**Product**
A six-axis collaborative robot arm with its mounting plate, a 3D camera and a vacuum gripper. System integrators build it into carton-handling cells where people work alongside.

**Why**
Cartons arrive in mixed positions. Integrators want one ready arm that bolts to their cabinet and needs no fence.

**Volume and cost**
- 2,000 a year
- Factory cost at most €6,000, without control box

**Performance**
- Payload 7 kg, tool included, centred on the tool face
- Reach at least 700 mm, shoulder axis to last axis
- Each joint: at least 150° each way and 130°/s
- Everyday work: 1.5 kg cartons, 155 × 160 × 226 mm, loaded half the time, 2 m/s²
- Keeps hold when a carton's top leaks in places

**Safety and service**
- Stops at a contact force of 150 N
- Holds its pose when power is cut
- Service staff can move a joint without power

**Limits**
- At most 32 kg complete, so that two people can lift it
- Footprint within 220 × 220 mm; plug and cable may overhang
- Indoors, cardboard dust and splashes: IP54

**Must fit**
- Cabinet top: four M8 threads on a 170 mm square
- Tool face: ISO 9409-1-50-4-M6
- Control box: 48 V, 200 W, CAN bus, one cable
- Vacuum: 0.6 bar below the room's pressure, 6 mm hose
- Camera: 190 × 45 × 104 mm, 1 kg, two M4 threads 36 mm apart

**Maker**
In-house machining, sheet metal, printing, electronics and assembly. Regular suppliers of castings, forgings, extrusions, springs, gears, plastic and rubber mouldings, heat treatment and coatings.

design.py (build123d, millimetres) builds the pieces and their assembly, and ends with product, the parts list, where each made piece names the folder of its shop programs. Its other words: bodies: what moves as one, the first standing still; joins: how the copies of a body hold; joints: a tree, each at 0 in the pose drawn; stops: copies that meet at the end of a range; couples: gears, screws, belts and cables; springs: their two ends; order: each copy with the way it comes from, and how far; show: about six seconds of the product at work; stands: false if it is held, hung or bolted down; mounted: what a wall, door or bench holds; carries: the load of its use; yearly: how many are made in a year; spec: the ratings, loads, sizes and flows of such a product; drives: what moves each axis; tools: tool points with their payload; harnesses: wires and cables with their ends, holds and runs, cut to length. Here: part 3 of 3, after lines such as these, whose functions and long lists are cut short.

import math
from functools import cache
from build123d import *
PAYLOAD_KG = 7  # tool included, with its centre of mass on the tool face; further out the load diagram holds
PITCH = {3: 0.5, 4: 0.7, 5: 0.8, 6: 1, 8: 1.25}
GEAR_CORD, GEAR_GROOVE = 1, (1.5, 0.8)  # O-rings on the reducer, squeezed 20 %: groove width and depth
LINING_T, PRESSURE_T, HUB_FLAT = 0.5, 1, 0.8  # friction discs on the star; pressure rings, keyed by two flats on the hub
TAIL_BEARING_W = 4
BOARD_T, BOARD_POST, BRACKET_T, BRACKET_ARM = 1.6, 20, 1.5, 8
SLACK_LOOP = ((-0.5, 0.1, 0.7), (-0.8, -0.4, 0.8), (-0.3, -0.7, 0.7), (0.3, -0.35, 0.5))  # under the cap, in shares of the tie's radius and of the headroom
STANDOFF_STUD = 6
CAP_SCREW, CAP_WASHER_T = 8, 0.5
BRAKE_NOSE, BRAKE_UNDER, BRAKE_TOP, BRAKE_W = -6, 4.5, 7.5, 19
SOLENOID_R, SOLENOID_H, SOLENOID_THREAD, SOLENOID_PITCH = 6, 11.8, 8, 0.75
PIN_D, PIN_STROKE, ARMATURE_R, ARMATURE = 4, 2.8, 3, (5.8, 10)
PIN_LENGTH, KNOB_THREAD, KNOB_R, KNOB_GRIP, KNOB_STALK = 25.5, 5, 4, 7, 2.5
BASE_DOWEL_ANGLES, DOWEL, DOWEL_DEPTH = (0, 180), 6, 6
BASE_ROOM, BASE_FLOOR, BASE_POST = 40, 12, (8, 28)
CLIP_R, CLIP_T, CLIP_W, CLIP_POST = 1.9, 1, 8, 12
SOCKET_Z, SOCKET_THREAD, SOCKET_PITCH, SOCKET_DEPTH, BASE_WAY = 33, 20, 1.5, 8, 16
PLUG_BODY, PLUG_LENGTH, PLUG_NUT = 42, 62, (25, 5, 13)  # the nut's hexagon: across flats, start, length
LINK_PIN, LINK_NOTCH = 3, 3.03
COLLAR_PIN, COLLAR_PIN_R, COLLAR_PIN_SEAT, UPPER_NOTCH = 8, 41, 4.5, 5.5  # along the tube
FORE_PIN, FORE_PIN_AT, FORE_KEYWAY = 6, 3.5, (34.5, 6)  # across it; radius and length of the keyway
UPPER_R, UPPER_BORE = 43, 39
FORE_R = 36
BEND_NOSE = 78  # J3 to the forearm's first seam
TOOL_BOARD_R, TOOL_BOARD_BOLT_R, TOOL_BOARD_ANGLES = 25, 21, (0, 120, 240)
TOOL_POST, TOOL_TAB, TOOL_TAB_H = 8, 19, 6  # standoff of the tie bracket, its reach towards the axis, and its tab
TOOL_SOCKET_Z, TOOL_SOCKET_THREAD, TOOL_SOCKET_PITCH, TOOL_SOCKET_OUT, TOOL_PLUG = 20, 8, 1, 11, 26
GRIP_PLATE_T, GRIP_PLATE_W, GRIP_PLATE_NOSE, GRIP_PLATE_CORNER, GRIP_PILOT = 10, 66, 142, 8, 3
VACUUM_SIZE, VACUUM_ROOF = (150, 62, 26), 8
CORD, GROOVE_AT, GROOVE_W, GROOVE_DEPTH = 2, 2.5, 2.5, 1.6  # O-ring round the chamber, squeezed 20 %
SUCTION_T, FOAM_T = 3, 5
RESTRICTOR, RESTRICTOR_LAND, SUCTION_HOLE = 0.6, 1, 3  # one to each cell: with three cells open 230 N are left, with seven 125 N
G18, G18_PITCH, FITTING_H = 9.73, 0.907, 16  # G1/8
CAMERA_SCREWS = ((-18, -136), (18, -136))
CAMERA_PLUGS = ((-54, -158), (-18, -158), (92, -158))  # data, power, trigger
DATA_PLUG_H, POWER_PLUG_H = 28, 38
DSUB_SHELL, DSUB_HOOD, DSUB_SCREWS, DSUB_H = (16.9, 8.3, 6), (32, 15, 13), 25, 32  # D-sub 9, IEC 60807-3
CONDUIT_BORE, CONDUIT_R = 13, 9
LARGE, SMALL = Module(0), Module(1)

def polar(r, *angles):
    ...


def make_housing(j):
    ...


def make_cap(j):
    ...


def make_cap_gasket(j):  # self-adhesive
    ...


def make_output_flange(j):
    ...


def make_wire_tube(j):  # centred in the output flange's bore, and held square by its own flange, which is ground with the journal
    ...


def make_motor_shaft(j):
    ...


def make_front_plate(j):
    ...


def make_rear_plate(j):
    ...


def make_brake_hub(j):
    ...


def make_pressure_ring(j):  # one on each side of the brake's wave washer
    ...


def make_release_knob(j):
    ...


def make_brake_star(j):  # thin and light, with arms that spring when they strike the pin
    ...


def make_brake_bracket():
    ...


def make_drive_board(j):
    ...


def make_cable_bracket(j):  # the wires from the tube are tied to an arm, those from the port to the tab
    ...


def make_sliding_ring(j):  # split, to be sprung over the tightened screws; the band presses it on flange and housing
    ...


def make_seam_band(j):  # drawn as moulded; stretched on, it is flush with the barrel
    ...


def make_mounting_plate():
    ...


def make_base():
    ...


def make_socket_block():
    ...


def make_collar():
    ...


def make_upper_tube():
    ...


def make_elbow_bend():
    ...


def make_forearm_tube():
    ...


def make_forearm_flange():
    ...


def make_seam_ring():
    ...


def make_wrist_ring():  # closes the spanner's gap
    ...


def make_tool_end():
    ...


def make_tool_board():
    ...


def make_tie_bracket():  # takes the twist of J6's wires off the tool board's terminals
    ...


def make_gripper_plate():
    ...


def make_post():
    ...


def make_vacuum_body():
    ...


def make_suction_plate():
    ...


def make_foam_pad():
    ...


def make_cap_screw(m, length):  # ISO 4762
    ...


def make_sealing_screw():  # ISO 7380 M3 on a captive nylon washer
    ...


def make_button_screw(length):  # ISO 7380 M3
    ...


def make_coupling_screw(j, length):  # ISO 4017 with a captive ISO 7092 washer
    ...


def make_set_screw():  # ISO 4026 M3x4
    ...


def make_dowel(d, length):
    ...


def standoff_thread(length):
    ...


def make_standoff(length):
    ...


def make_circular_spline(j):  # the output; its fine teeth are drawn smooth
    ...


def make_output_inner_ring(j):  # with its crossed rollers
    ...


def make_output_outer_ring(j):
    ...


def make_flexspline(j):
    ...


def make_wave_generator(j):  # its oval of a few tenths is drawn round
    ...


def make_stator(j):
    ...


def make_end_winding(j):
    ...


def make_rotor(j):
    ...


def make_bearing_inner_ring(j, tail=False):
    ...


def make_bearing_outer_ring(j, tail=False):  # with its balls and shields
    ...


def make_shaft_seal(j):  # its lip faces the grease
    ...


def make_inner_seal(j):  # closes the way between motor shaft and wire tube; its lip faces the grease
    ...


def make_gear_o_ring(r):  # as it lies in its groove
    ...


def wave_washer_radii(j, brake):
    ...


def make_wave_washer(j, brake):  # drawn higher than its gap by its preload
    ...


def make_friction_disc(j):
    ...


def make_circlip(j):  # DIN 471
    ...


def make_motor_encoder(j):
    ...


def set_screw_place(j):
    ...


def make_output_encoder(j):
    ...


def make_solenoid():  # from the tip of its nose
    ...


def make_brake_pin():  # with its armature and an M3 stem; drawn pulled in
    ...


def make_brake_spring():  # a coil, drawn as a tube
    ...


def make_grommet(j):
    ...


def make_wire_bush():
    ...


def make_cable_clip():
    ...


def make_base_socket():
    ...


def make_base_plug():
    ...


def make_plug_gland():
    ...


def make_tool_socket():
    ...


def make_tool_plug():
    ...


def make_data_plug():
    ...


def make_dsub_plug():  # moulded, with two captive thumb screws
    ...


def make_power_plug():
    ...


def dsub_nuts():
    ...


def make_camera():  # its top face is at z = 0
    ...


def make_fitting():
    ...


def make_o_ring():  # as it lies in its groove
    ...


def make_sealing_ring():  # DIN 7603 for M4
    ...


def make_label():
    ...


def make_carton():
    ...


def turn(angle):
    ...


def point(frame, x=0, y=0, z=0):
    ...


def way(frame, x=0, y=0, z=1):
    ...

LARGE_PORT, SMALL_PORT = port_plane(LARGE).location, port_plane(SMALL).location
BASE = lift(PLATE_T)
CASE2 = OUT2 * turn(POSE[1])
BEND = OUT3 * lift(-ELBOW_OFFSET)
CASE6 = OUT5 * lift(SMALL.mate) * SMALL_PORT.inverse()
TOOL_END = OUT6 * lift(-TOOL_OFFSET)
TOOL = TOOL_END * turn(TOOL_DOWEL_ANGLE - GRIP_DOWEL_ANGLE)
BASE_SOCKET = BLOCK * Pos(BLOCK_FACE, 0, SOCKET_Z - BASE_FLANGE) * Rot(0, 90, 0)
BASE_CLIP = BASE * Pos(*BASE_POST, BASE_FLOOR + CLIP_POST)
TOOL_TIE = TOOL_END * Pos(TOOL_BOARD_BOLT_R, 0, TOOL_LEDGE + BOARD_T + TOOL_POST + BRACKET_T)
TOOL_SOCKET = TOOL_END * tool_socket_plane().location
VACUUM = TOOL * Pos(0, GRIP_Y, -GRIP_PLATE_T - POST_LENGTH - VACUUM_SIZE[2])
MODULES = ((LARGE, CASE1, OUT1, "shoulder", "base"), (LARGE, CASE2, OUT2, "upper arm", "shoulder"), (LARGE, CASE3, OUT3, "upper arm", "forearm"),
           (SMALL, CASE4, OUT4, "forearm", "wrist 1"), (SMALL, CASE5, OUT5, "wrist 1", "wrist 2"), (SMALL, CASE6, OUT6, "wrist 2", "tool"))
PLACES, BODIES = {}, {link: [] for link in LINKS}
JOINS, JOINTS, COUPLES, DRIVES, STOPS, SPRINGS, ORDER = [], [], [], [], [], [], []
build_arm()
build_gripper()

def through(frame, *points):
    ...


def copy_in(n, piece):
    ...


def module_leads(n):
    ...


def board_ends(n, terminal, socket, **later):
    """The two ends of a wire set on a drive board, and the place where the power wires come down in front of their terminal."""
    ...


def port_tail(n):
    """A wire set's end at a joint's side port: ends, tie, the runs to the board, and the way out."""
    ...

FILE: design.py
def base_tail():
    ends = {"socket": {"on": "Base socket-1", "by": "lead", "at": point(BASE_SOCKET, z=-SOCKET_DEPTH), "out": way(BASE_SOCKET, z=-1), "row": [1, 0, 0], "pitch": 3.5}}
    holds = {"clip": {"by": "Cable clip-1", "at": point(BASE_CLIP, -BASE_POST[0], 0, CLIP_R + CLIP_T), "along": [0, 1, 0]}}
    return ends, holds, [{"via": ["socket", 48, "clip"], "cover": "twisted"}], ["clip", *through(BASE, (0, 12, SOCKET_Z - 4))]


def tool_tail():
    ends = {"tool power": {"board": "Tool board-1", "ref": "J1", "out": way(TOOL_END, 0, 1, 0)}, "tool bus": {"board": "Tool board-1", "ref": "J2"}}
    holds = {"tool tie": {"tie": "Tie bracket-1", "at": point(TOOL_TIE, -TOOL_BOARD_BOLT_R, 0, TOOL_TAB_H - 2), "along": way(TOOL_END)}}
    runs = [["tool tie", 13.5, "tool power"], {"via": ["tool tie", 27, *through(TOOL_END, (0, 3, 22), (0, 9, 28)), "tool bus"], "cover": "twisted"}]
    return ends, holds, runs, ["tool tie"]


def wire_set(name, after, ends, holds, runs, size, amps):
    cores = (("+48V", f"{size} red", amps), ("GND", f"{size} black", amps), ("CANH", f"{BUS_WIRE} white", 0.05), ("CANL", f"{BUS_WIRE} blue", 0.05))
    pins = [f"{end}.{k + 1}" for end in ends for k in range(4 if end == "socket" else 2)]
    return {"name": name, "after": after, "ends": ends, "holds": holds, "runs": runs, "wires": [[net, a, b, kind, load] for (net, kind, load), a, b in zip(cores, pins[:4], pins[4:])]}


def upper_arm_set(name, after, length, size, amps):
    ends, holds, runs, ways = zip(port_tail(2), port_tail(3))
    trunk = {"via": [ways[0][0], length, *ways[0][1:], *ways[1][::-1]], "cover": "twisted"}
    return wire_set(name, after, ends[0] | ends[1], holds[0] | holds[1], [trunk, *runs[0], *runs[1]], size, amps)


def joint_set(name, after, n, tail, lengths, size, amps, between=(), tied=None):
    """A wire set through joint n, tied with the joint at the middle of its travel. Its fine-stranded wires lie loose in the wire tube, and leave it in a slack loop under the cap.
    In a large joint the bus is a twisted pair with a length and a tie of its own; in the wrist it lies loose too, and the tube's steel screens it."""
    j, case = MODULES[n - 1][:2]
    later = {"after": tied} if tied else {}
    ends, holds, runs, (start, *way_in) = tail
    board, down = board_ends(n, "J2", "J4", **later)
    arm, ties = case * turn(j.post_angles[1]), dict(zip(("loop tie", "pair tie"), j.tie_r))
    for pair, ((tie, r), length) in enumerate(zip(ties.items(), lengths)):
        deck, aside = j.bracket + BRACKET_T, -2 * j.bundle_r * pair
        holds[tie] = {"tie": copy_in(n, "cable bracket"), "at": point(arm, r, 0, deck + j.bundle_r / (1 + pair)), "along": way(arm, 1, 0, 0), **later}
        loop = [(x * r, y * r, deck + rise * j.posts[1]) for x, y, rise in SLACK_LOOP]
        via = [start, length, *way_in, *between, *through(arm, *[(aside, 0, z) for z in (j.tube_foot, 0, j.tube_end)], *loop), tie]
        runs.append({"via": via, "cover": "twisted"} if pair else via)
    runs += [["loop tie", j.tails["tube"][0], point(case, *down), f"j{n} power"], {"via": [list(ties)[-1], j.tails["tube"][1], f"j{n} bus"], "cover": "twisted"}]
    return wire_set(name, after, ends | board, holds, runs, size, amps)


def tool_socket_leads():
    lines = zip("GND +24V IO0 IO1 IO2 IO3 AI0 AI1".split(), "white brown green yellow grey pink blue red".split())
    return {"name": "Tool socket leads", "after": "Tool socket-1",
            "ends": {"socket": {"on": "Tool socket-1", "by": "lead", "at": point(TOOL_SOCKET, z=-8), "out": way(TOOL_SOCKET, z=-1),
                                "pins": {str(k + 1): point(TOOL_SOCKET, *polar(1.6, 45 * k)[0], -8) for k in range(8)}},
                     "board": {"board": "Tool board-1", "ref": "J3", "fitted_in_place": True}},
            "runs": [{"via": ["socket", 28, *through(TOOL_END, (-21, 0, TOOL_SOCKET_Z + 3), (-15, 0, TOOL_SOCKET_Z + 10)), "board"], "dressed": True}],
            "wires": [[net, f"socket.{k + 1}", f"board.{k + 1}", f"AWG26 {colour} PTFE", 0.8 if k < 2 else 0.1] for k, (net, colour) in enumerate(lines)]}


def arm_cable():
    cores = [["+48V", "1", "1", "red", 8], ["GND", "2", "2", "black", 8], ["CANH", "3", "3", "white 0.25 mm2", 0.05], ["CANL", "4", "4", "blue 0.25 mm2", 0.05]]
    return {"name": "Arm cable",
            "ends": {"plug": {"on": "Base socket-1", "drawn": "Base plug-1", "by": "M17 4", "at": point(BASE_SOCKET, z=PLUG_BODY - 10), "out": way(BASE_SOCKET), "amps": 25, "mm2": 2.5},
                     "box": {"by": "open", "at": [-70, 290, 5], "out": [0.6, -0.8, 0]}},
            "holds": {"gland": {"by": "Plug gland-1", "at": point(BASE_SOCKET, z=PLUG_BODY + 6), "along": way(BASE_SOCKET)}},
            "runs": [["plug", 16, "gland", 194, "box"]],
            "cables": [{"kind": "4x2.5 screened cable", "d": 9, "from": "plug", "to": "box", "cores": cores}]}


def camera_end(k, plug, kind, height):
    return {"on": "Camera-1", "drawn": plug, "by": kind, "at": point(TOOL, *CAMERA_PLUGS[k], height - GRIP_PLATE_T), "out": way(TOOL)}


def strap(copy, frame, r, angle, z, slant=0):
    """The conduit, strapped to a tube or housing that it crosses at a slant."""
    seat = frame * turn(angle) * Pos(r + CONDUIT_R, 0, z) * Rot(slant, 0, 0)
    return {"by": "tape", "on": copy, "at": point(seat), "along": way(seat)}  # a hook-and-loop strap right round the link


def dress_pack():  # the loops have slack for the whole travel of each joint
    ends = {"cabinet": {"by": "open", "at": [-245, 125, 50], "out": [-0.4, -1, 0.7]},
            "data": camera_end(0, "Data plug-1", "M12 8", DATA_PLUG_H), "power": camera_end(1, "Power plug-1", "M8 4", POWER_PLUG_H),
            "vacuum": {"on": "Hose fitting-1", "by": "fitting", "at": point(VACUUM, z=VACUUM_SIZE[2] + FITTING_H), "out": way(TOOL)}}
    holds = {"collar": strap("Collar-1", CASE2 * LARGE_PORT, LARGE.port_r, 22, 6, 82),
             "shoulder": strap("Upper tube-1", CASE2 * LARGE_PORT, UPPER_R, -22, 100), "upper arm": strap("Upper tube-1", CASE2 * LARGE_PORT, UPPER_R, -70, 95, 142),
             "forearm": strap("Forearm tube-1", BEND * Rot(0, 90, 0), FORE_R, 110, 87, 90), "hand": strap("Small housing-3", CASE6, SMALL.r, 220, 3, 90),
             "fan": {"at": [-20, -510, 674], "along": [-0.85, -0.4, -0.35], "body": "wrist 2"}}
    conduit = ["collar", 124, "shoulder", 425, [-207, -110, 360], [-215, -95, 425], [-205, -50, 390], "upper arm",
               640, [-50, 0, 236], [42, 0, 285], [83, -20, 377], [75, -55, 500], "forearm",
               770, [-59, -200, 563], [-79, -270, 580], [-88, -315, 640], [-98, -340, 720], [-80, -352, 762], [-38, -365, 755], [42, -400, 720], [75, -425, 690], "hand", 50, "fan"]
    return {"name": "Dress pack", "ends": ends, "holds": holds,
            "runs": [{"via": ["cabinet", 900, [-245, -20, 30], [-300, -150, 16], [-320, -220, 80], "collar"], "cover": "grey conduit 17"},
                     {"via": conduit, "cover": f"conduit {CONDUIT_BORE}"},
                     ["fan", 400, [-90, -500, 640], [-60, -490, 610], [-10, -520, 640], [-30, -570, 675], [-70, -605, 650], "data"], ["fan", 345, [-70, -520, 635], [-30, -520, 605], [10, -530, 640], [-5, -570, 685], [-35, -605, 660], "power"], ["fan", 450, [-85, -535, 625], [-95, -548, 540], [-30, -553, 465], "vacuum"]],
            "cables": [{"kind": "black Cat5e robot cable", "d": 4.8, "from": "cabinet", "to": "data"},
                       {"kind": "2x0.34 robot cable", "d": 4, "from": "cabinet", "to": "power", "cores": [["CAMERA 24V", "1", "1", "brown", 0.9], ["CAMERA 0V", "3", "3", "blue", 0.9]]},
                       {"kind": "black PU hose 6x4", "d": 6, "from": "cabinet", "to": "vacuum"}]}

def trigger_cable():
    return {"name": "Trigger cable",
            "ends": {"tool": {"on": "Tool socket-1", "drawn": "Trigger plug-1", "by": "M8 8", "at": point(TOOL_SOCKET, z=TOOL_SOCKET_OUT - 7 + TOOL_PLUG), "out": way(TOOL_SOCKET)},
                     "camera": camera_end(2, "D-sub plug-1", "D-sub 9", DSUB_H)},
            "runs": [["tool", 190, *through(TOOL, (8, -100, 35), (45, -130, 72), (85, -153, 60)), "camera"]],
            "cables": [{"kind": "2x0.14 cable", "d": 3.5, "from": "tool", "to": "camera", "cores": [["+24V", "2", "2", "brown", 0.02], ["IO0", "3", "3", "green", 0.02]]}]}


# Along the axis alone, 175 degrees twist the wires by 1150 degrees a metre in J1 and J2 and by 1600 in the wrist; the slack loops take a share of that.
# Loose, these three sizes bear 1700, 2000 and 4400; the twisted pair, 1.6 across, bears 1150.
ARM_WIRE, WRIST_WIRE, BUS_WIRE = "AWG16 PTFE flex", "AWG18 PTFE flex", "AWG28 PTFE flex"  # the first two bear the 8 A that the control box's fuse lets through
HARNESSES = [
    *[leads for n in range(1, 7) for leads in module_leads(n)],
    joint_set("Base to J1", "Base socket-1", 1, base_tail(), (262, 285), ARM_WIRE, 8, tied="Large seam band-1"),
    joint_set("J1 to J2", "Large seam band-2", 2, port_tail(1), (282, 305), ARM_WIRE, 7),
    upper_arm_set("J2 to J3", "Collar screw-16", 385, ARM_WIRE, 5),
    joint_set("J3 to J4", "Wrist ring-1", 3, port_tail(4), (570, 593), WRIST_WIRE, 3, through(BEND, (BEND_NOSE, 0, 0), (12, 0, 12))),
    joint_set("J4 to J5", "Small seam band-1", 4, port_tail(5), (191,), WRIST_WIRE, 2.2),
    joint_set("J5 to J6", "Small seam band-2", 5, port_tail(6), (196,), WRIST_WIRE, 1.4),
    joint_set("J6 to tool", "Tool socket-1", 6, tool_tail(), (141,), WRIST_WIRE, 0.6, tied="Small seam band-3"),
    tool_socket_leads(), arm_cable(), dress_pack(), trigger_cable()]

if __name__ == "__main__":

    def copies(piece, shape):
        return [where * shape for where in PLACES[piece]]

    assembly = Compound(children=[
        *copies("Mounting plate", make_mounting_plate()),  # Mounting plate
        *copies("Base", make_base()),  # Base
        *copies("Socket block", make_socket_block()),  # Socket block
        *copies("Collar", make_collar()),  # Collar
        *copies("Upper tube", make_upper_tube()),  # Upper tube
        *copies("Elbow bend", make_elbow_bend()),  # Elbow bend
        *copies("Forearm tube", make_forearm_tube()),  # Forearm tube
        *copies("Forearm flange", make_forearm_flange()),  # Forearm flange
        *copies("Seam ring", make_seam_ring()),  # Seam ring
        *copies("Wrist ring", make_wrist_ring()),  # Wrist ring
        *copies("Tool end", make_tool_end()),  # Tool end
        *copies("Tool board", make_tool_board()),  # Tool board
        *copies("Tie bracket", make_tie_bracket()),  # Tie bracket
        *copies("Brake bracket", make_brake_bracket()),  # Brake bracket
        *copies("Gripper plate", make_gripper_plate()),  # Gripper plate
        *copies("Post", make_post()),  # Post
        *copies("Vacuum body", make_vacuum_body()),  # Vacuum body
        *copies("Suction plate", make_suction_plate()),  # Suction plate
        *copies("Foam pad", make_foam_pad()),  # Foam pad
        *copies("Large housing", make_housing(LARGE)),  # Large housing
        *copies("Large cap", make_cap(LARGE)),  # Large cap
        *copies("Large cap gasket", make_cap_gasket(LARGE)),  # Large cap gasket
        *copies("Large seam band", make_seam_band(LARGE)),  # Large seam band
        *copies("Large sliding ring", make_sliding_ring(LARGE)),  # Large sliding ring
        *copies("Large output flange", make_output_flange(LARGE)),  # Large output flange
        *copies("Large wire tube", make_wire_tube(LARGE)),  # Large wire tube
        *copies("Large motor shaft", make_motor_shaft(LARGE)),  # Large motor shaft
        *copies("Large front plate", make_front_plate(LARGE)),  # Large front plate
        *copies("Large rear plate", make_rear_plate(LARGE)),  # Large rear plate
        *copies("Large brake hub", make_brake_hub(LARGE)),  # Large brake hub
        *copies("Large brake star", make_brake_star(LARGE)),  # Large brake star
        *copies("Large pressure ring", make_pressure_ring(LARGE)),  # Large pressure ring
        *copies("Large release knob", make_release_knob(LARGE)),  # Large release knob
        *copies("Large drive board", make_drive_board(LARGE)),  # Large drive board
        *copies("Large cable bracket", make_cable_bracket(LARGE)),  # Large cable bracket
        *copies("Large circular spline", make_circular_spline(LARGE)),  # Large circular spline
        *copies("Large flexspline", make_flexspline(LARGE)),  # Large flexspline
        *copies("Large wave generator", make_wave_generator(LARGE)),  # Large wave generator
        *copies("Large output bearing inner ring", make_output_inner_ring(LARGE)),  # Large output bearing inner ring
        *copies("Large output bearing outer ring", make_output_outer_ring(LARGE)),  # Large output bearing outer ring
        *copies("Large stator", make_stator(LARGE)),  # Large stator
        *copies("Large end winding", make_end_winding(LARGE)),  # Large end winding
        *copies("Large rotor", make_rotor(LARGE)),  # Large rotor
        *copies("Large bearing inner ring", make_bearing_inner_ring(LARGE)),  # Large bearing inner ring
        *copies("Large bearing outer ring", make_bearing_outer_ring(LARGE)),  # Large bearing outer ring
        *copies("Large shaft seal", make_shaft_seal(LARGE)),  # Large shaft seal
        *copies("Large tail bearing inner ring", make_bearing_inner_ring(LARGE, tail=True)),  # Large tail bearing inner ring
        *copies("Large tail bearing outer ring", make_bearing_outer_ring(LARGE, tail=True)),  # Large tail bearing outer ring
        *copies("Large inner seal", make_inner_seal(LARGE)),  # Large inner seal
        *copies("Large output O-ring", make_gear_o_ring(LARGE.gear_seals[0])),  # Large output O-ring
        *copies("Large front O-ring", make_gear_o_ring(LARGE.gear_seals[1])),  # Large front O-ring
        *copies("Large tube O-ring", make_gear_o_ring(LARGE.gear_seals[2])),  # Large tube O-ring
        *copies("Large tube screw", make_button_screw(LARGE.tube_screw)),  # Large tube screw
        *copies("Large friction disc", make_friction_disc(LARGE)),  # Large friction disc
        *copies("Large grommet", make_grommet(LARGE)),  # Large grommet
        *copies("Large circlip", make_circlip(LARGE)),  # Large circlip
        *copies("Large motor encoder ring", make_motor_encoder(LARGE)),  # Large motor encoder ring
        *copies("Large output encoder ring", make_output_encoder(LARGE)),  # Large output encoder ring
        *copies("Large bearing wave washer", make_wave_washer(LARGE, brake=False)),  # Large bearing wave washer
        *copies("Large brake wave washer", make_wave_washer(LARGE, brake=True)),  # Large brake wave washer
        *copies("Large coupling screw", make_coupling_screw(LARGE, LARGE.couple_screw)),  # Large coupling screw
        *copies("Large locating screw", make_cap_screw(3, LARGE.locating_screw)),  # Large locating screw
        *copies("Small housing", make_housing(SMALL)),  # Small housing
        *copies("Small cap", make_cap(SMALL)),  # Small cap
        *copies("Small cap gasket", make_cap_gasket(SMALL)),  # Small cap gasket
        *copies("Small seam band", make_seam_band(SMALL)),  # Small seam band
        *copies("Small sliding ring", make_sliding_ring(SMALL)),  # Small sliding ring
        *copies("Small output flange", make_output_flange(SMALL)),  # Small output flange
        *copies("Small wire tube", make_wire_tube(SMALL)),  # Small wire tube
        *copies("Small motor shaft", make_motor_shaft(SMALL)),  # Small motor shaft
        *copies("Small front plate", make_front_plate(SMALL)),  # Small front plate
        *copies("Small rear plate", make_rear_plate(SMALL)),  # Small rear plate
        *copies("Small brake hub", make_brake_hub(SMALL)),  # Small brake hub
        *copies("Small brake star", make_brake_star(SMALL)),  # Small brake star
        *copies("Small pressure ring", make_pressure_ring(SMALL)),  # Small pressure ring
        *copies("Small release knob", make_release_knob(SMALL)),  # Small release knob
        *copies("Small drive board", make_drive_board(SMALL)),  # Small drive board
        *copies("Small cable bracket", make_cable_bracket(SMALL)),  # Small cable bracket
        *copies("Small circular spline", make_circular_spline(SMALL)),  # Small circular spline
        *copies("Small flexspline", make_flexspline(SMALL)),  # Small flexspline
        *copies("Small wave generator", make_wave_generator(SMALL)),  # Small wave generator
        *copies("Small output bearing inner ring", make_output_inner_ring(SMALL)),  # Small output bearing inner ring
        *copies("Small output bearing outer ring", make_output_outer_ring(SMALL)),  # Small output bearing outer ring
        *copies("Small stator", make_stator(SMALL)),  # Small stator
        *copies("Small end winding", make_end_winding(SMALL)),  # Small end winding
        *copies("Small rotor", make_rotor(SMALL)),  # Small rotor
        *copies("Small bearing inner ring", make_bearing_inner_ring(SMALL)),  # Small bearing inner ring
        *copies("Small bearing outer ring", make_bearing_outer_ring(SMALL)),  # Small bearing outer ring
        *copies("Small shaft seal", make_shaft_seal(SMALL)),  # Small shaft seal
        *copies("Small tail bearing inner ring", make_bearing_inner_ring(SMALL, tail=True)),  # Small tail bearing inner ring
        *copies("Small tail bearing outer ring", make_bearing_outer_ring(SMALL, tail=True)),  # Small tail bearing outer ring
        *copies("Small inner seal", make_inner_seal(SMALL)),  # Small inner seal
        *copies("Small output O-ring", make_gear_o_ring(SMALL.gear_seals[0])),  # Small output O-ring
        *copies("Small front O-ring", make_gear_o_ring(SMALL.gear_seals[1])),  # Small front O-ring
        *copies("Small tube O-ring", make_gear_o_ring(SMALL.gear_seals[2])),  # Small tube O-ring
        *copies("Small tube screw", make_button_screw(SMALL.tube_screw)),  # Small tube screw
        *copies("Small friction disc", make_friction_disc(SMALL)),  # Small friction disc
        *copies("Small grommet", make_grommet(SMALL)),  # Small grommet
        *copies("Small circlip", make_circlip(SMALL)),  # Small circlip
        *copies("Small motor encoder ring", make_motor_encoder(SMALL)),  # Small motor encoder ring
        *copies("Small output encoder ring", make_output_encoder(SMALL)),  # Small output encoder ring
        *copies("Small bearing wave washer", make_wave_washer(SMALL, brake=False)),  # Small bearing wave washer
        *copies("Small brake wave washer", make_wave_washer(SMALL, brake=True)),  # Small brake wave washer
        *copies("Small coupling screw", make_coupling_screw(SMALL, SMALL.couple_screw)),  # Small coupling screw
        *copies("Small locating screw", make_cap_screw(3, SMALL.locating_screw)),  # Small locating screw
        *copies("Forearm coupling screw", make_coupling_screw(SMALL, 12)),  # Forearm coupling screw
        *copies("Brake solenoid", make_solenoid()),  # Brake solenoid
        *copies("Brake pin", make_brake_pin()),  # Brake pin
        *copies("Brake spring", make_brake_spring()),  # Brake spring
        *copies("Base socket", make_base_socket()),  # Base socket
        *copies("Wire bush", make_wire_bush()),  # Wire bush
        *copies("Cable clip", make_cable_clip()),  # Cable clip
        *copies("Base plug", make_base_plug()),  # Base plug
        *copies("Plug gland", make_plug_gland()),  # Plug gland
        *copies("Tool socket", make_tool_socket()),  # Tool socket
        *copies("Trigger plug", make_tool_plug()),  # Trigger plug
        *copies("D-sub plug", make_dsub_plug()),  # D-sub plug
        *copies("Data plug", make_data_plug()),  # Data plug
        *copies("Power plug", make_power_plug()),  # Power plug
        *copies("Camera", make_camera()),  # Camera
        *copies("Hose fitting", make_fitting()),  # Hose fitting
        *copies("O-ring", make_o_ring()),  # O-ring
        *copies("Sealing ring", make_sealing_ring()),  # Sealing ring
        *copies("Rating label", make_label()),  # Rating label
        *copies("Carton", make_carton()),  # Carton
        *copies("Dowel", make_dowel(DOWEL, 2 * DOWEL_DEPTH)),  # Dowel
        *copies("Collar dowel", make_dowel(LINK_PIN, COLLAR_PIN)),  # Collar dowel
        *copies("Forearm dowel", make_dowel(LINK_PIN, FORE_PIN)),  # Forearm dowel
        *copies("Set screw", make_set_screw()),  # Set screw
        *copies("Standoff M3x8", make_standoff(8)),  # Standoff M3x8
        *copies("Standoff M3x12", make_standoff(12)),  # Standoff M3x12
        *copies("Standoff M3x15", make_standoff(15)),  # Standoff M3x15
        *copies("Standoff M3x20", make_standoff(20)),  # Standoff M3x20
        *copies("Standoff M3x35", make_standoff(35)),  # Standoff M3x35
        *copies("Standoff M3x40", make_standoff(40)),  # Standoff M3x40
        *copies("Cap screw", make_sealing_screw()),  # Cap screw
        *copies("Collar screw", make_cap_screw(4, 16)),  # Collar screw
        *copies("Screw M3x6", make_cap_screw(3, 6)),  # Screw M3x6
        *copies("Screw M3x10", make_cap_screw(3, 10)),  # Screw M3x10
        *copies("Screw M3x12", make_cap_screw(3, 12)),  # Screw M3x12
        *copies("Screw M3x16", make_cap_screw(3, 16)),  # Screw M3x16
        *copies("Screw M3x25", make_cap_screw(3, 25)),  # Screw M3x25
        *copies("Screw M4x8", make_cap_screw(4, 8)),  # Screw M4x8
        *copies("Screw M4x16", make_cap_screw(4, 16)),  # Screw M4x16
        *copies("Screw M4x20", make_cap_screw(4, 20)),  # Screw M4x20
        *copies("Screw M4x25", make_cap_screw(4, 25)),  # Screw M4x25
        *copies("Screw M4x30", make_cap_screw(4, 30)),  # Screw M4x30
        *copies("Screw M4x35", make_cap_screw(4, 35)),  # Screw M4x35
        *copies("Screw M6x16", make_cap_screw(6, 16)),  # Screw M6x16
        *copies("Screw M8x25", make_cap_screw(8, 25)),  # Screw M8x25
    ])

# ================================================================ the product
ORANGE, BLACK_ANODISED = "#f47a14 paint", "black anodised"
AL6061, A356 = "aluminium 6061-T6", "aluminium A356"
MADE = {"Mounting plate": (AL6061, "aluminium"), "Base": (AL6061, BLACK_ANODISED), "Socket block": (AL6061, BLACK_ANODISED), "Collar": (AL6061, BLACK_ANODISED),
        "Upper tube": (AL6061, ORANGE), "Elbow bend": (A356, ORANGE), "Forearm tube": (AL6061, ORANGE), "Forearm flange": (AL6061, ORANGE), "Seam ring": ("rubber NBR", "black rubber"),
        "Wrist ring": ("rubber NBR", "black rubber"), "Tie bracket": ("aluminium 5052-H32", "aluminium"),
        "Tool end": (AL6061, BLACK_ANODISED), "Tool board": ("FR4", "green plastic"), "Brake bracket": ("aluminium 6063-T6", "aluminium"), "Gripper plate": (AL6061, "anodised aluminium"),
        "Post": ("stainless steel 303", "stainless steel"), "Vacuum body": (AL6061, "anodised aluminium"), "Suction plate": ("aluminium 5052-H32", "aluminium"), "Foam pad": ("foam", "light grey foam")}
MADE_IN_BOTH_SIZES = {"housing": (A356, ORANGE), "cap": ("PC-ABS", "black plastic"), "cap gasket": ("foam", "black foam"), "seam band": ("rubber NBR", "black rubber"),
                      "sliding ring": ("PTFE", "white plastic"), "output flange": ("aluminium 7075-T6", "aluminium"), "wire tube": ("steel C45", "ground steel"),
                      "motor shaft": ("steel C45", "steel"), "front plate": (AL6061, "aluminium"), "rear plate": (AL6061, "aluminium"), "brake hub": ("steel C45", "steel"),
                      "brake star": ("spring steel", "steel"), "pressure ring": ("steel C45", "steel"), "release knob": (AL6061, "aluminium"),
                      "drive board": ("FR4", "green plastic"), "cable bracket": ("aluminium 5052-H32", "aluminium")}


def thread(male, d, low, high, xy=(0, 0), pitch=None):
    return {"male": male, "d": d, "pitch": pitch or PITCH[d], "from": [*xy, low], "to": [*xy, high]}


def bought(name, material, finish, grams, *threads, **more):
    return {"bought": name, "material": material, "finish": finish, "grams": grams, **({"threads": list(threads)} if threads else {}), **more}


def coupling_screw(j, length):
    return bought(f"hexagon screw M{j.m}x{length} 12.9 with captive washer", "alloy steel", "blackened steel", {3: 1, 4: 2.2}[j.m], thread(True, j.m, 0, j.washer_t - length))


def bought_for(j):
    def pick(large, small):
        return large if j is LARGE else small

    gear = f"strain wave reducer, hat type {j.gear_size} with crossed roller bearing, {j.ratio} to 1, {j.rated} N m, peak {j.peak} N m"
    motor = f"frameless torque motor {2 * j.stator_r:g} x {j.stack}, bore {2 * j.rotor_r:g}, {pick(2.4, 0.42)} N m, {pick(14.5, 4.4)} A, 48 V, with thermistor"
    sizes = f"{2 * j.shaft_r:g} x {2 * j.bearing_r} x {j.bearing_w}"
    bearing, low = f"sealed thin section bearing {sizes}, radial, clearance C3", j.spline + j.spline_w
    tail_bearing = f"sealed thin section bearing {2 * j.tube_r} x {2 * j.tail_bearing_r:g} x {TAIL_BEARING_W}, radial"
    set_screw = {"male": False, "d": 3, "pitch": PITCH[3], "from": point(set_screw_place(j)), "to": point(set_screw_place(j), z=-4)}
    parts = {
        "circular spline": bought(gear, "cast iron", "grey steel", pick(180, 42)),
        "flexspline": bought(gear, "alloy steel", "bright steel", pick(120, 42)),
        "wave generator": bought(gear, "bearing steel", "bright steel", pick(160, 27)),
        "output bearing inner ring": bought(gear, "bearing steel", "ground steel", pick(420, 120), *[thread(False, j.m, low, low + 3 * j.m, xy) for xy in polar(j.spline_bolt_r, *j.gear_angles)]),
        "output bearing outer ring": bought(gear, "bearing steel", "ground steel", pick(430, 152)),
        "stator": bought(motor, "electrical steel", "grey steel", pick(420, 100)),
        "end winding": bought(motor, "copper wire", "copper", pick(70, 15)),
        "rotor": bought(motor, "steel with magnets", "nickel", pick(190, 48)),
        "bearing inner ring": bought(bearing, "bearing steel", "ground steel", pick(9, 3)),
        "bearing outer ring": bought(bearing, "bearing steel", "ground steel", pick(16, 5)),
        "shaft seal": bought(f"rotary shaft seal {sizes}, type A, nbr", "rubber", "black rubber", pick(9, 3)),
        "tail bearing inner ring": bought(tail_bearing, "bearing steel", "ground steel", pick(2, 1)),
        "tail bearing outer ring": bought(tail_bearing, "bearing steel", "ground steel", pick(4, 2)),
        "inner seal": bought(f"rotary shaft seal {2 * j.tube_r} x {2 * j.tail_r} x {j.inner_seal_w}, type G, nbr", "rubber", "black rubber", pick(1.8, 0.6)),
        **{f"{face} O-ring": bought(f"O-ring {2 * r - GEAR_CORD:.0f} x {GEAR_CORD}, nbr", "rubber NBR", "black rubber", round(0.006 * r, 2)) for face, r in zip(("output", "front", "tube"), j.gear_seals)},
        "friction disc": bought(f"friction washer {2 * j.hub_flange:g} x {2 * j.hub_r + 0.5:g} x {LINING_T}, organic clutch lining, friction 0.35", "friction lining", "dark brown plastic", pick(0.6, 0.2)),
        "grommet": bought(f"rubber grommet for a {2 * j.grommet[1]} mm hole, {2 * j.grommet[1]} x {2 * j.grommet[0]:g}, {BRACKET_T} mm panel", "rubber", "black rubber", pick(1.9, 0.8)),
        "circlip": bought(f"shaft circlip DIN 471 {2 * j.hub_r:g} x {j.clip[1]}", "spring steel", "blackened steel", pick(4, 1.3), flexible=True),
        "motor encoder ring": bought(f"absolute magnetic encoder ring {2 * j.ring_r:g}, axial, nonius, {j.pole} mm poles, 18 bit", "steel", "dark grey steel", pick(10, 7)),
        "output encoder ring": bought(f"absolute magnetic encoder ring {2 * j.ring_r:g} on a hub, axial, nonius, {j.pole} mm poles, 18 bit", "steel", "dark grey steel", pick(26, 16), set_screw),
        "coupling screw": coupling_screw(j, j.couple_screw),
        "tube screw": {"bought": f"ISO7380 M3x{j.tube_screw}", "finish": "blackened steel"},
        "locating screw": {"bought": f"ISO4762 M3x{j.locating_screw}", "finish": "blackened steel"}}
    for use in ("bearing", "brake"):
        (inner, outer), (waves, t, _) = wave_washer_radii(j, use == "brake"), getattr(j, f"{use}_spring")
        parts[f"{use} wave washer"] = bought(f"wave spring washer {2 * outer:g} x {2 * inner:g} x {t}, {waves} waves", "spring steel", "bright steel", round(0.025 * t * (outer**2 - inner**2), 1), flexible=True)
    return {f"{j.name} {piece}": entry for piece, entry in parts.items()}


def pieces():
    made = MADE | {f"{j.name} {piece}": entry for j in (LARGE, SMALL) for piece, entry in MADE_IN_BOTH_SIZES.items()}
    solenoid = f"tubular locking solenoid 12 V, 3 W, stroke {PIN_STROKE}, with spring and M3 stem"
    camera_threads = [thread(False, 4, 0, -8, xy) for xy in CAMERA_SCREWS] + [thread(True, d, 0, 7, xy, 1) for d, xy in zip((12, 8), CAMERA_PLUGS)] + [thread(False, 3, 0, -5, xy) for xy in dsub_nuts()]
    return {
        **{piece: {"folder": piece.lower().replace(" ", "_"), "material": material, "finish": finish, **({"flexible": True} if material == "PTFE" else {})} for piece, (material, finish) in made.items()},
        **bought_for(LARGE), **bought_for(SMALL),
        **{piece: {"bought": "ISO4762 " + piece.split()[1]} for piece in PLACES if piece.startswith("Screw")},
        **{f"Standoff M3x{length}": bought(f"brass hexagon pillar M3 x {length}, male-female", "brass", "brass", round(0.22 * length, 1),
                                           thread(True, 3, 0, -STANDOFF_STUD), thread(False, 3, length, length - standoff_thread(length))) for length in (*LARGE.posts, *SMALL.posts, BOARD_POST, CLIP_POST)},
        "Forearm coupling screw": coupling_screw(SMALL, 12),
        "Cap screw": bought(f"button head screw M3x{CAP_SCREW} with captive nylon sealing washer", "alloy steel", "blackened steel", 0.6, thread(True, 3, 0, CAP_WASHER_T - CAP_SCREW)),
        "Collar screw": {"bought": "ISO4762 M4x16", "finish": "blackened steel"},
        "Screw M8x25": {"bought": "ISO4762 M8x25", "finish": "zinc steel"},
        "Set screw": {"bought": "ISO4026 M3x4"},
        "Dowel": {"bought": f"ISO2338 {DOWEL}x{2 * DOWEL_DEPTH}"},
        "Collar dowel": {"bought": f"ISO2338 {LINK_PIN}x{COLLAR_PIN}"},
        "Forearm dowel": {"bought": f"ISO2338 {LINK_PIN}x{FORE_PIN}"},
        "Brake solenoid": bought(solenoid, "steel", "zinc steel", 8, thread(True, SOLENOID_THREAD, BRAKE_TOP - BRAKE_UNDER, 0, pitch=SOLENOID_PITCH)),
        "Brake pin": bought(solenoid, "hardened steel", "bright steel", 2.3, thread(True, 3, PIN_LENGTH - KNOB_THREAD, PIN_LENGTH)),
        "Brake spring": bought(solenoid, "spring steel", "steel", 0.05, flexible=True),
        "Base socket": bought("circular power socket M20, 4 pins, with potted leads, 60 V, 25 A", "brass", "nickel", 30, thread(True, SOCKET_THREAD, 0, -SOCKET_DEPTH, pitch=SOCKET_PITCH), thread(True, 20, 4, 14, pitch=1)),
        "Wire bush": bought("flanged plain bush 8 x 10 x 5.5, flange 15, plastic", "acetal (POM)", "dark grey plastic", 0.4),
        "O-ring": bought(f"O-ring 112 x {CORD}, nbr", "rubber NBR", "black rubber", 1.4),
        "Sealing ring": bought("flat sealing ring DIN 7603 4 x 8 x 1, copper, for M4", "copper", "copper", 0.3),
        "Cable clip": bought(f"nylon cable clamp {2 * CLIP_R}, for M3", "pa66", "black plastic", 0.4),
        "Base plug": bought("circular power plug M20, 4 pins, 60 V, 25 A", "brass", "nickel", 60, thread(False, 20, 4, 14, pitch=1), thread(False, 16, PLUG_BODY, PLUG_BODY - 10, pitch=1.5)),
        "Plug gland": bought("screened cable gland M16 for 9 mm cable", "brass", "nickel", 24, thread(True, 16, 0, -8, pitch=1.5)),
        "Tool socket": bought("circular connector M8 A, 8 pins, panel, with leads, 30 V, 1.5 A", "brass", "nickel", 6,
                              thread(True, TOOL_SOCKET_THREAD, 0, -8, pitch=TOOL_SOCKET_PITCH), thread(True, 8, 4, TOOL_SOCKET_OUT, pitch=1)),
        "Trigger plug": bought("circular cable plug M8 A, 8 pins, straight, 30 V, 1.5 A", "pa66", "black plastic", 5, thread(False, 8, 0, 7, pitch=1)),
        "D-sub plug": bought("moulded D-sub cable plug, 9 pins, with M3 thumb screws, 30 V, 3 A", "pvc", "black plastic", 16, *[thread(True, 3, 0, -4, xy) for xy in polar(DSUB_SCREWS / 2, 0, 180)]),
        "Data plug": bought("circular cable plug M12 X, 8 pins, straight", "pa66", "black plastic", 18, thread(False, 12, 0, 7, pitch=1)),
        "Power plug": bought("circular cable plug M8 A, 4 pins, straight, screened, 30 V, 3 A", "brass", "nickel", 14, thread(False, 8, 0, 7, pitch=1)),
        "Camera": bought("structured-light 3D camera 24 V 20 W", "aluminium", "#a8506c paint", 1000, *camera_threads),
        "Hose fitting": bought("push-in pneumatic fitting G1/8, 6 mm tube, straight, 10 bar", "brass", "black plastic", 9, thread(True, G18, 0, -5.5, pitch=G18_PITCH)),
        "Carton": bought("corrugated parcel carton", "card", "#c89b62 paint", 150, prop=True),
        "Rating label": bought("self-adhesive polyester label", "PET", "light grey plastic", 0.6, flexible=True)}


def reach(swing, shoulder, elbow, tilt=0, spin=0):
    return {"J1": swing, "J2": shoulder, "J3": elbow, "J4": shoulder + elbow, "J5": tilt, "J6": spin}


product = {
    "name": "Six-axis collaborative robot arm with camera and vacuum gripper",
    "yearly": 2000,
    "pieces": pieces(),
    "bodies": BODIES,
    "joins": JOINS,
    "joints": JOINTS,
    "couples": COUPLES,
    "drives": DRIVES,
    "stops": STOPS,
    "springs": SPRINGS,
    "tools": [{"on": "Tool end-1", "at": point(TOOL), "payload_kg": PAYLOAD_KG}],
    "carries": [{"on": ["Tool end-1"], "newtons": round(9.81 * PAYLOAD_KG)}],
    "harnesses": HARNESSES,
    "order": ORDER,
    "show": [{"move": reach(0, 10, -30), "seconds": 1},
             {"move": reach(0, 5, 0), "seconds": 0.8},
             {"move": reach(90, -10, -10, spin=-90), "seconds": 1.6},
             {"move": reach(90, -5, -25, spin=-90), "seconds": 0.7},
             {"move": reach(45, 15, -15, tilt=35, spin=90), "seconds": 1.1},
             {"move": reach(0, 0, 0), "seconds": 1.1}],
    "stands": False,
    "mounted": ["Mounting plate-1"],
    # the arm's 24 kg, and by estimate 1.6 kg of mounting plate and 2 kg of gripper and camera
    "spec": {"grams": 27600, "volts": 48, "watts": 200, "ip": 54, "mates": [["Tool end-1", "PCD 50"]],
             "loads": [{"on": "Vacuum body-1", "newtons": 150, "way": [1, 0, 0]}],  # the contact force at which the arm stops
             # the air is 0.6 bar below the room's pressure, and its ejector and valve are in the cabinet
             "flows": [{"of": "air", "bar": 0.6, "in": point(VACUUM, z=-SUCTION_T / 2), "out": point(VACUUM, z=VACUUM_SIZE[2] + FITTING_H - 1), "bore": RESTRICTOR}]},
}
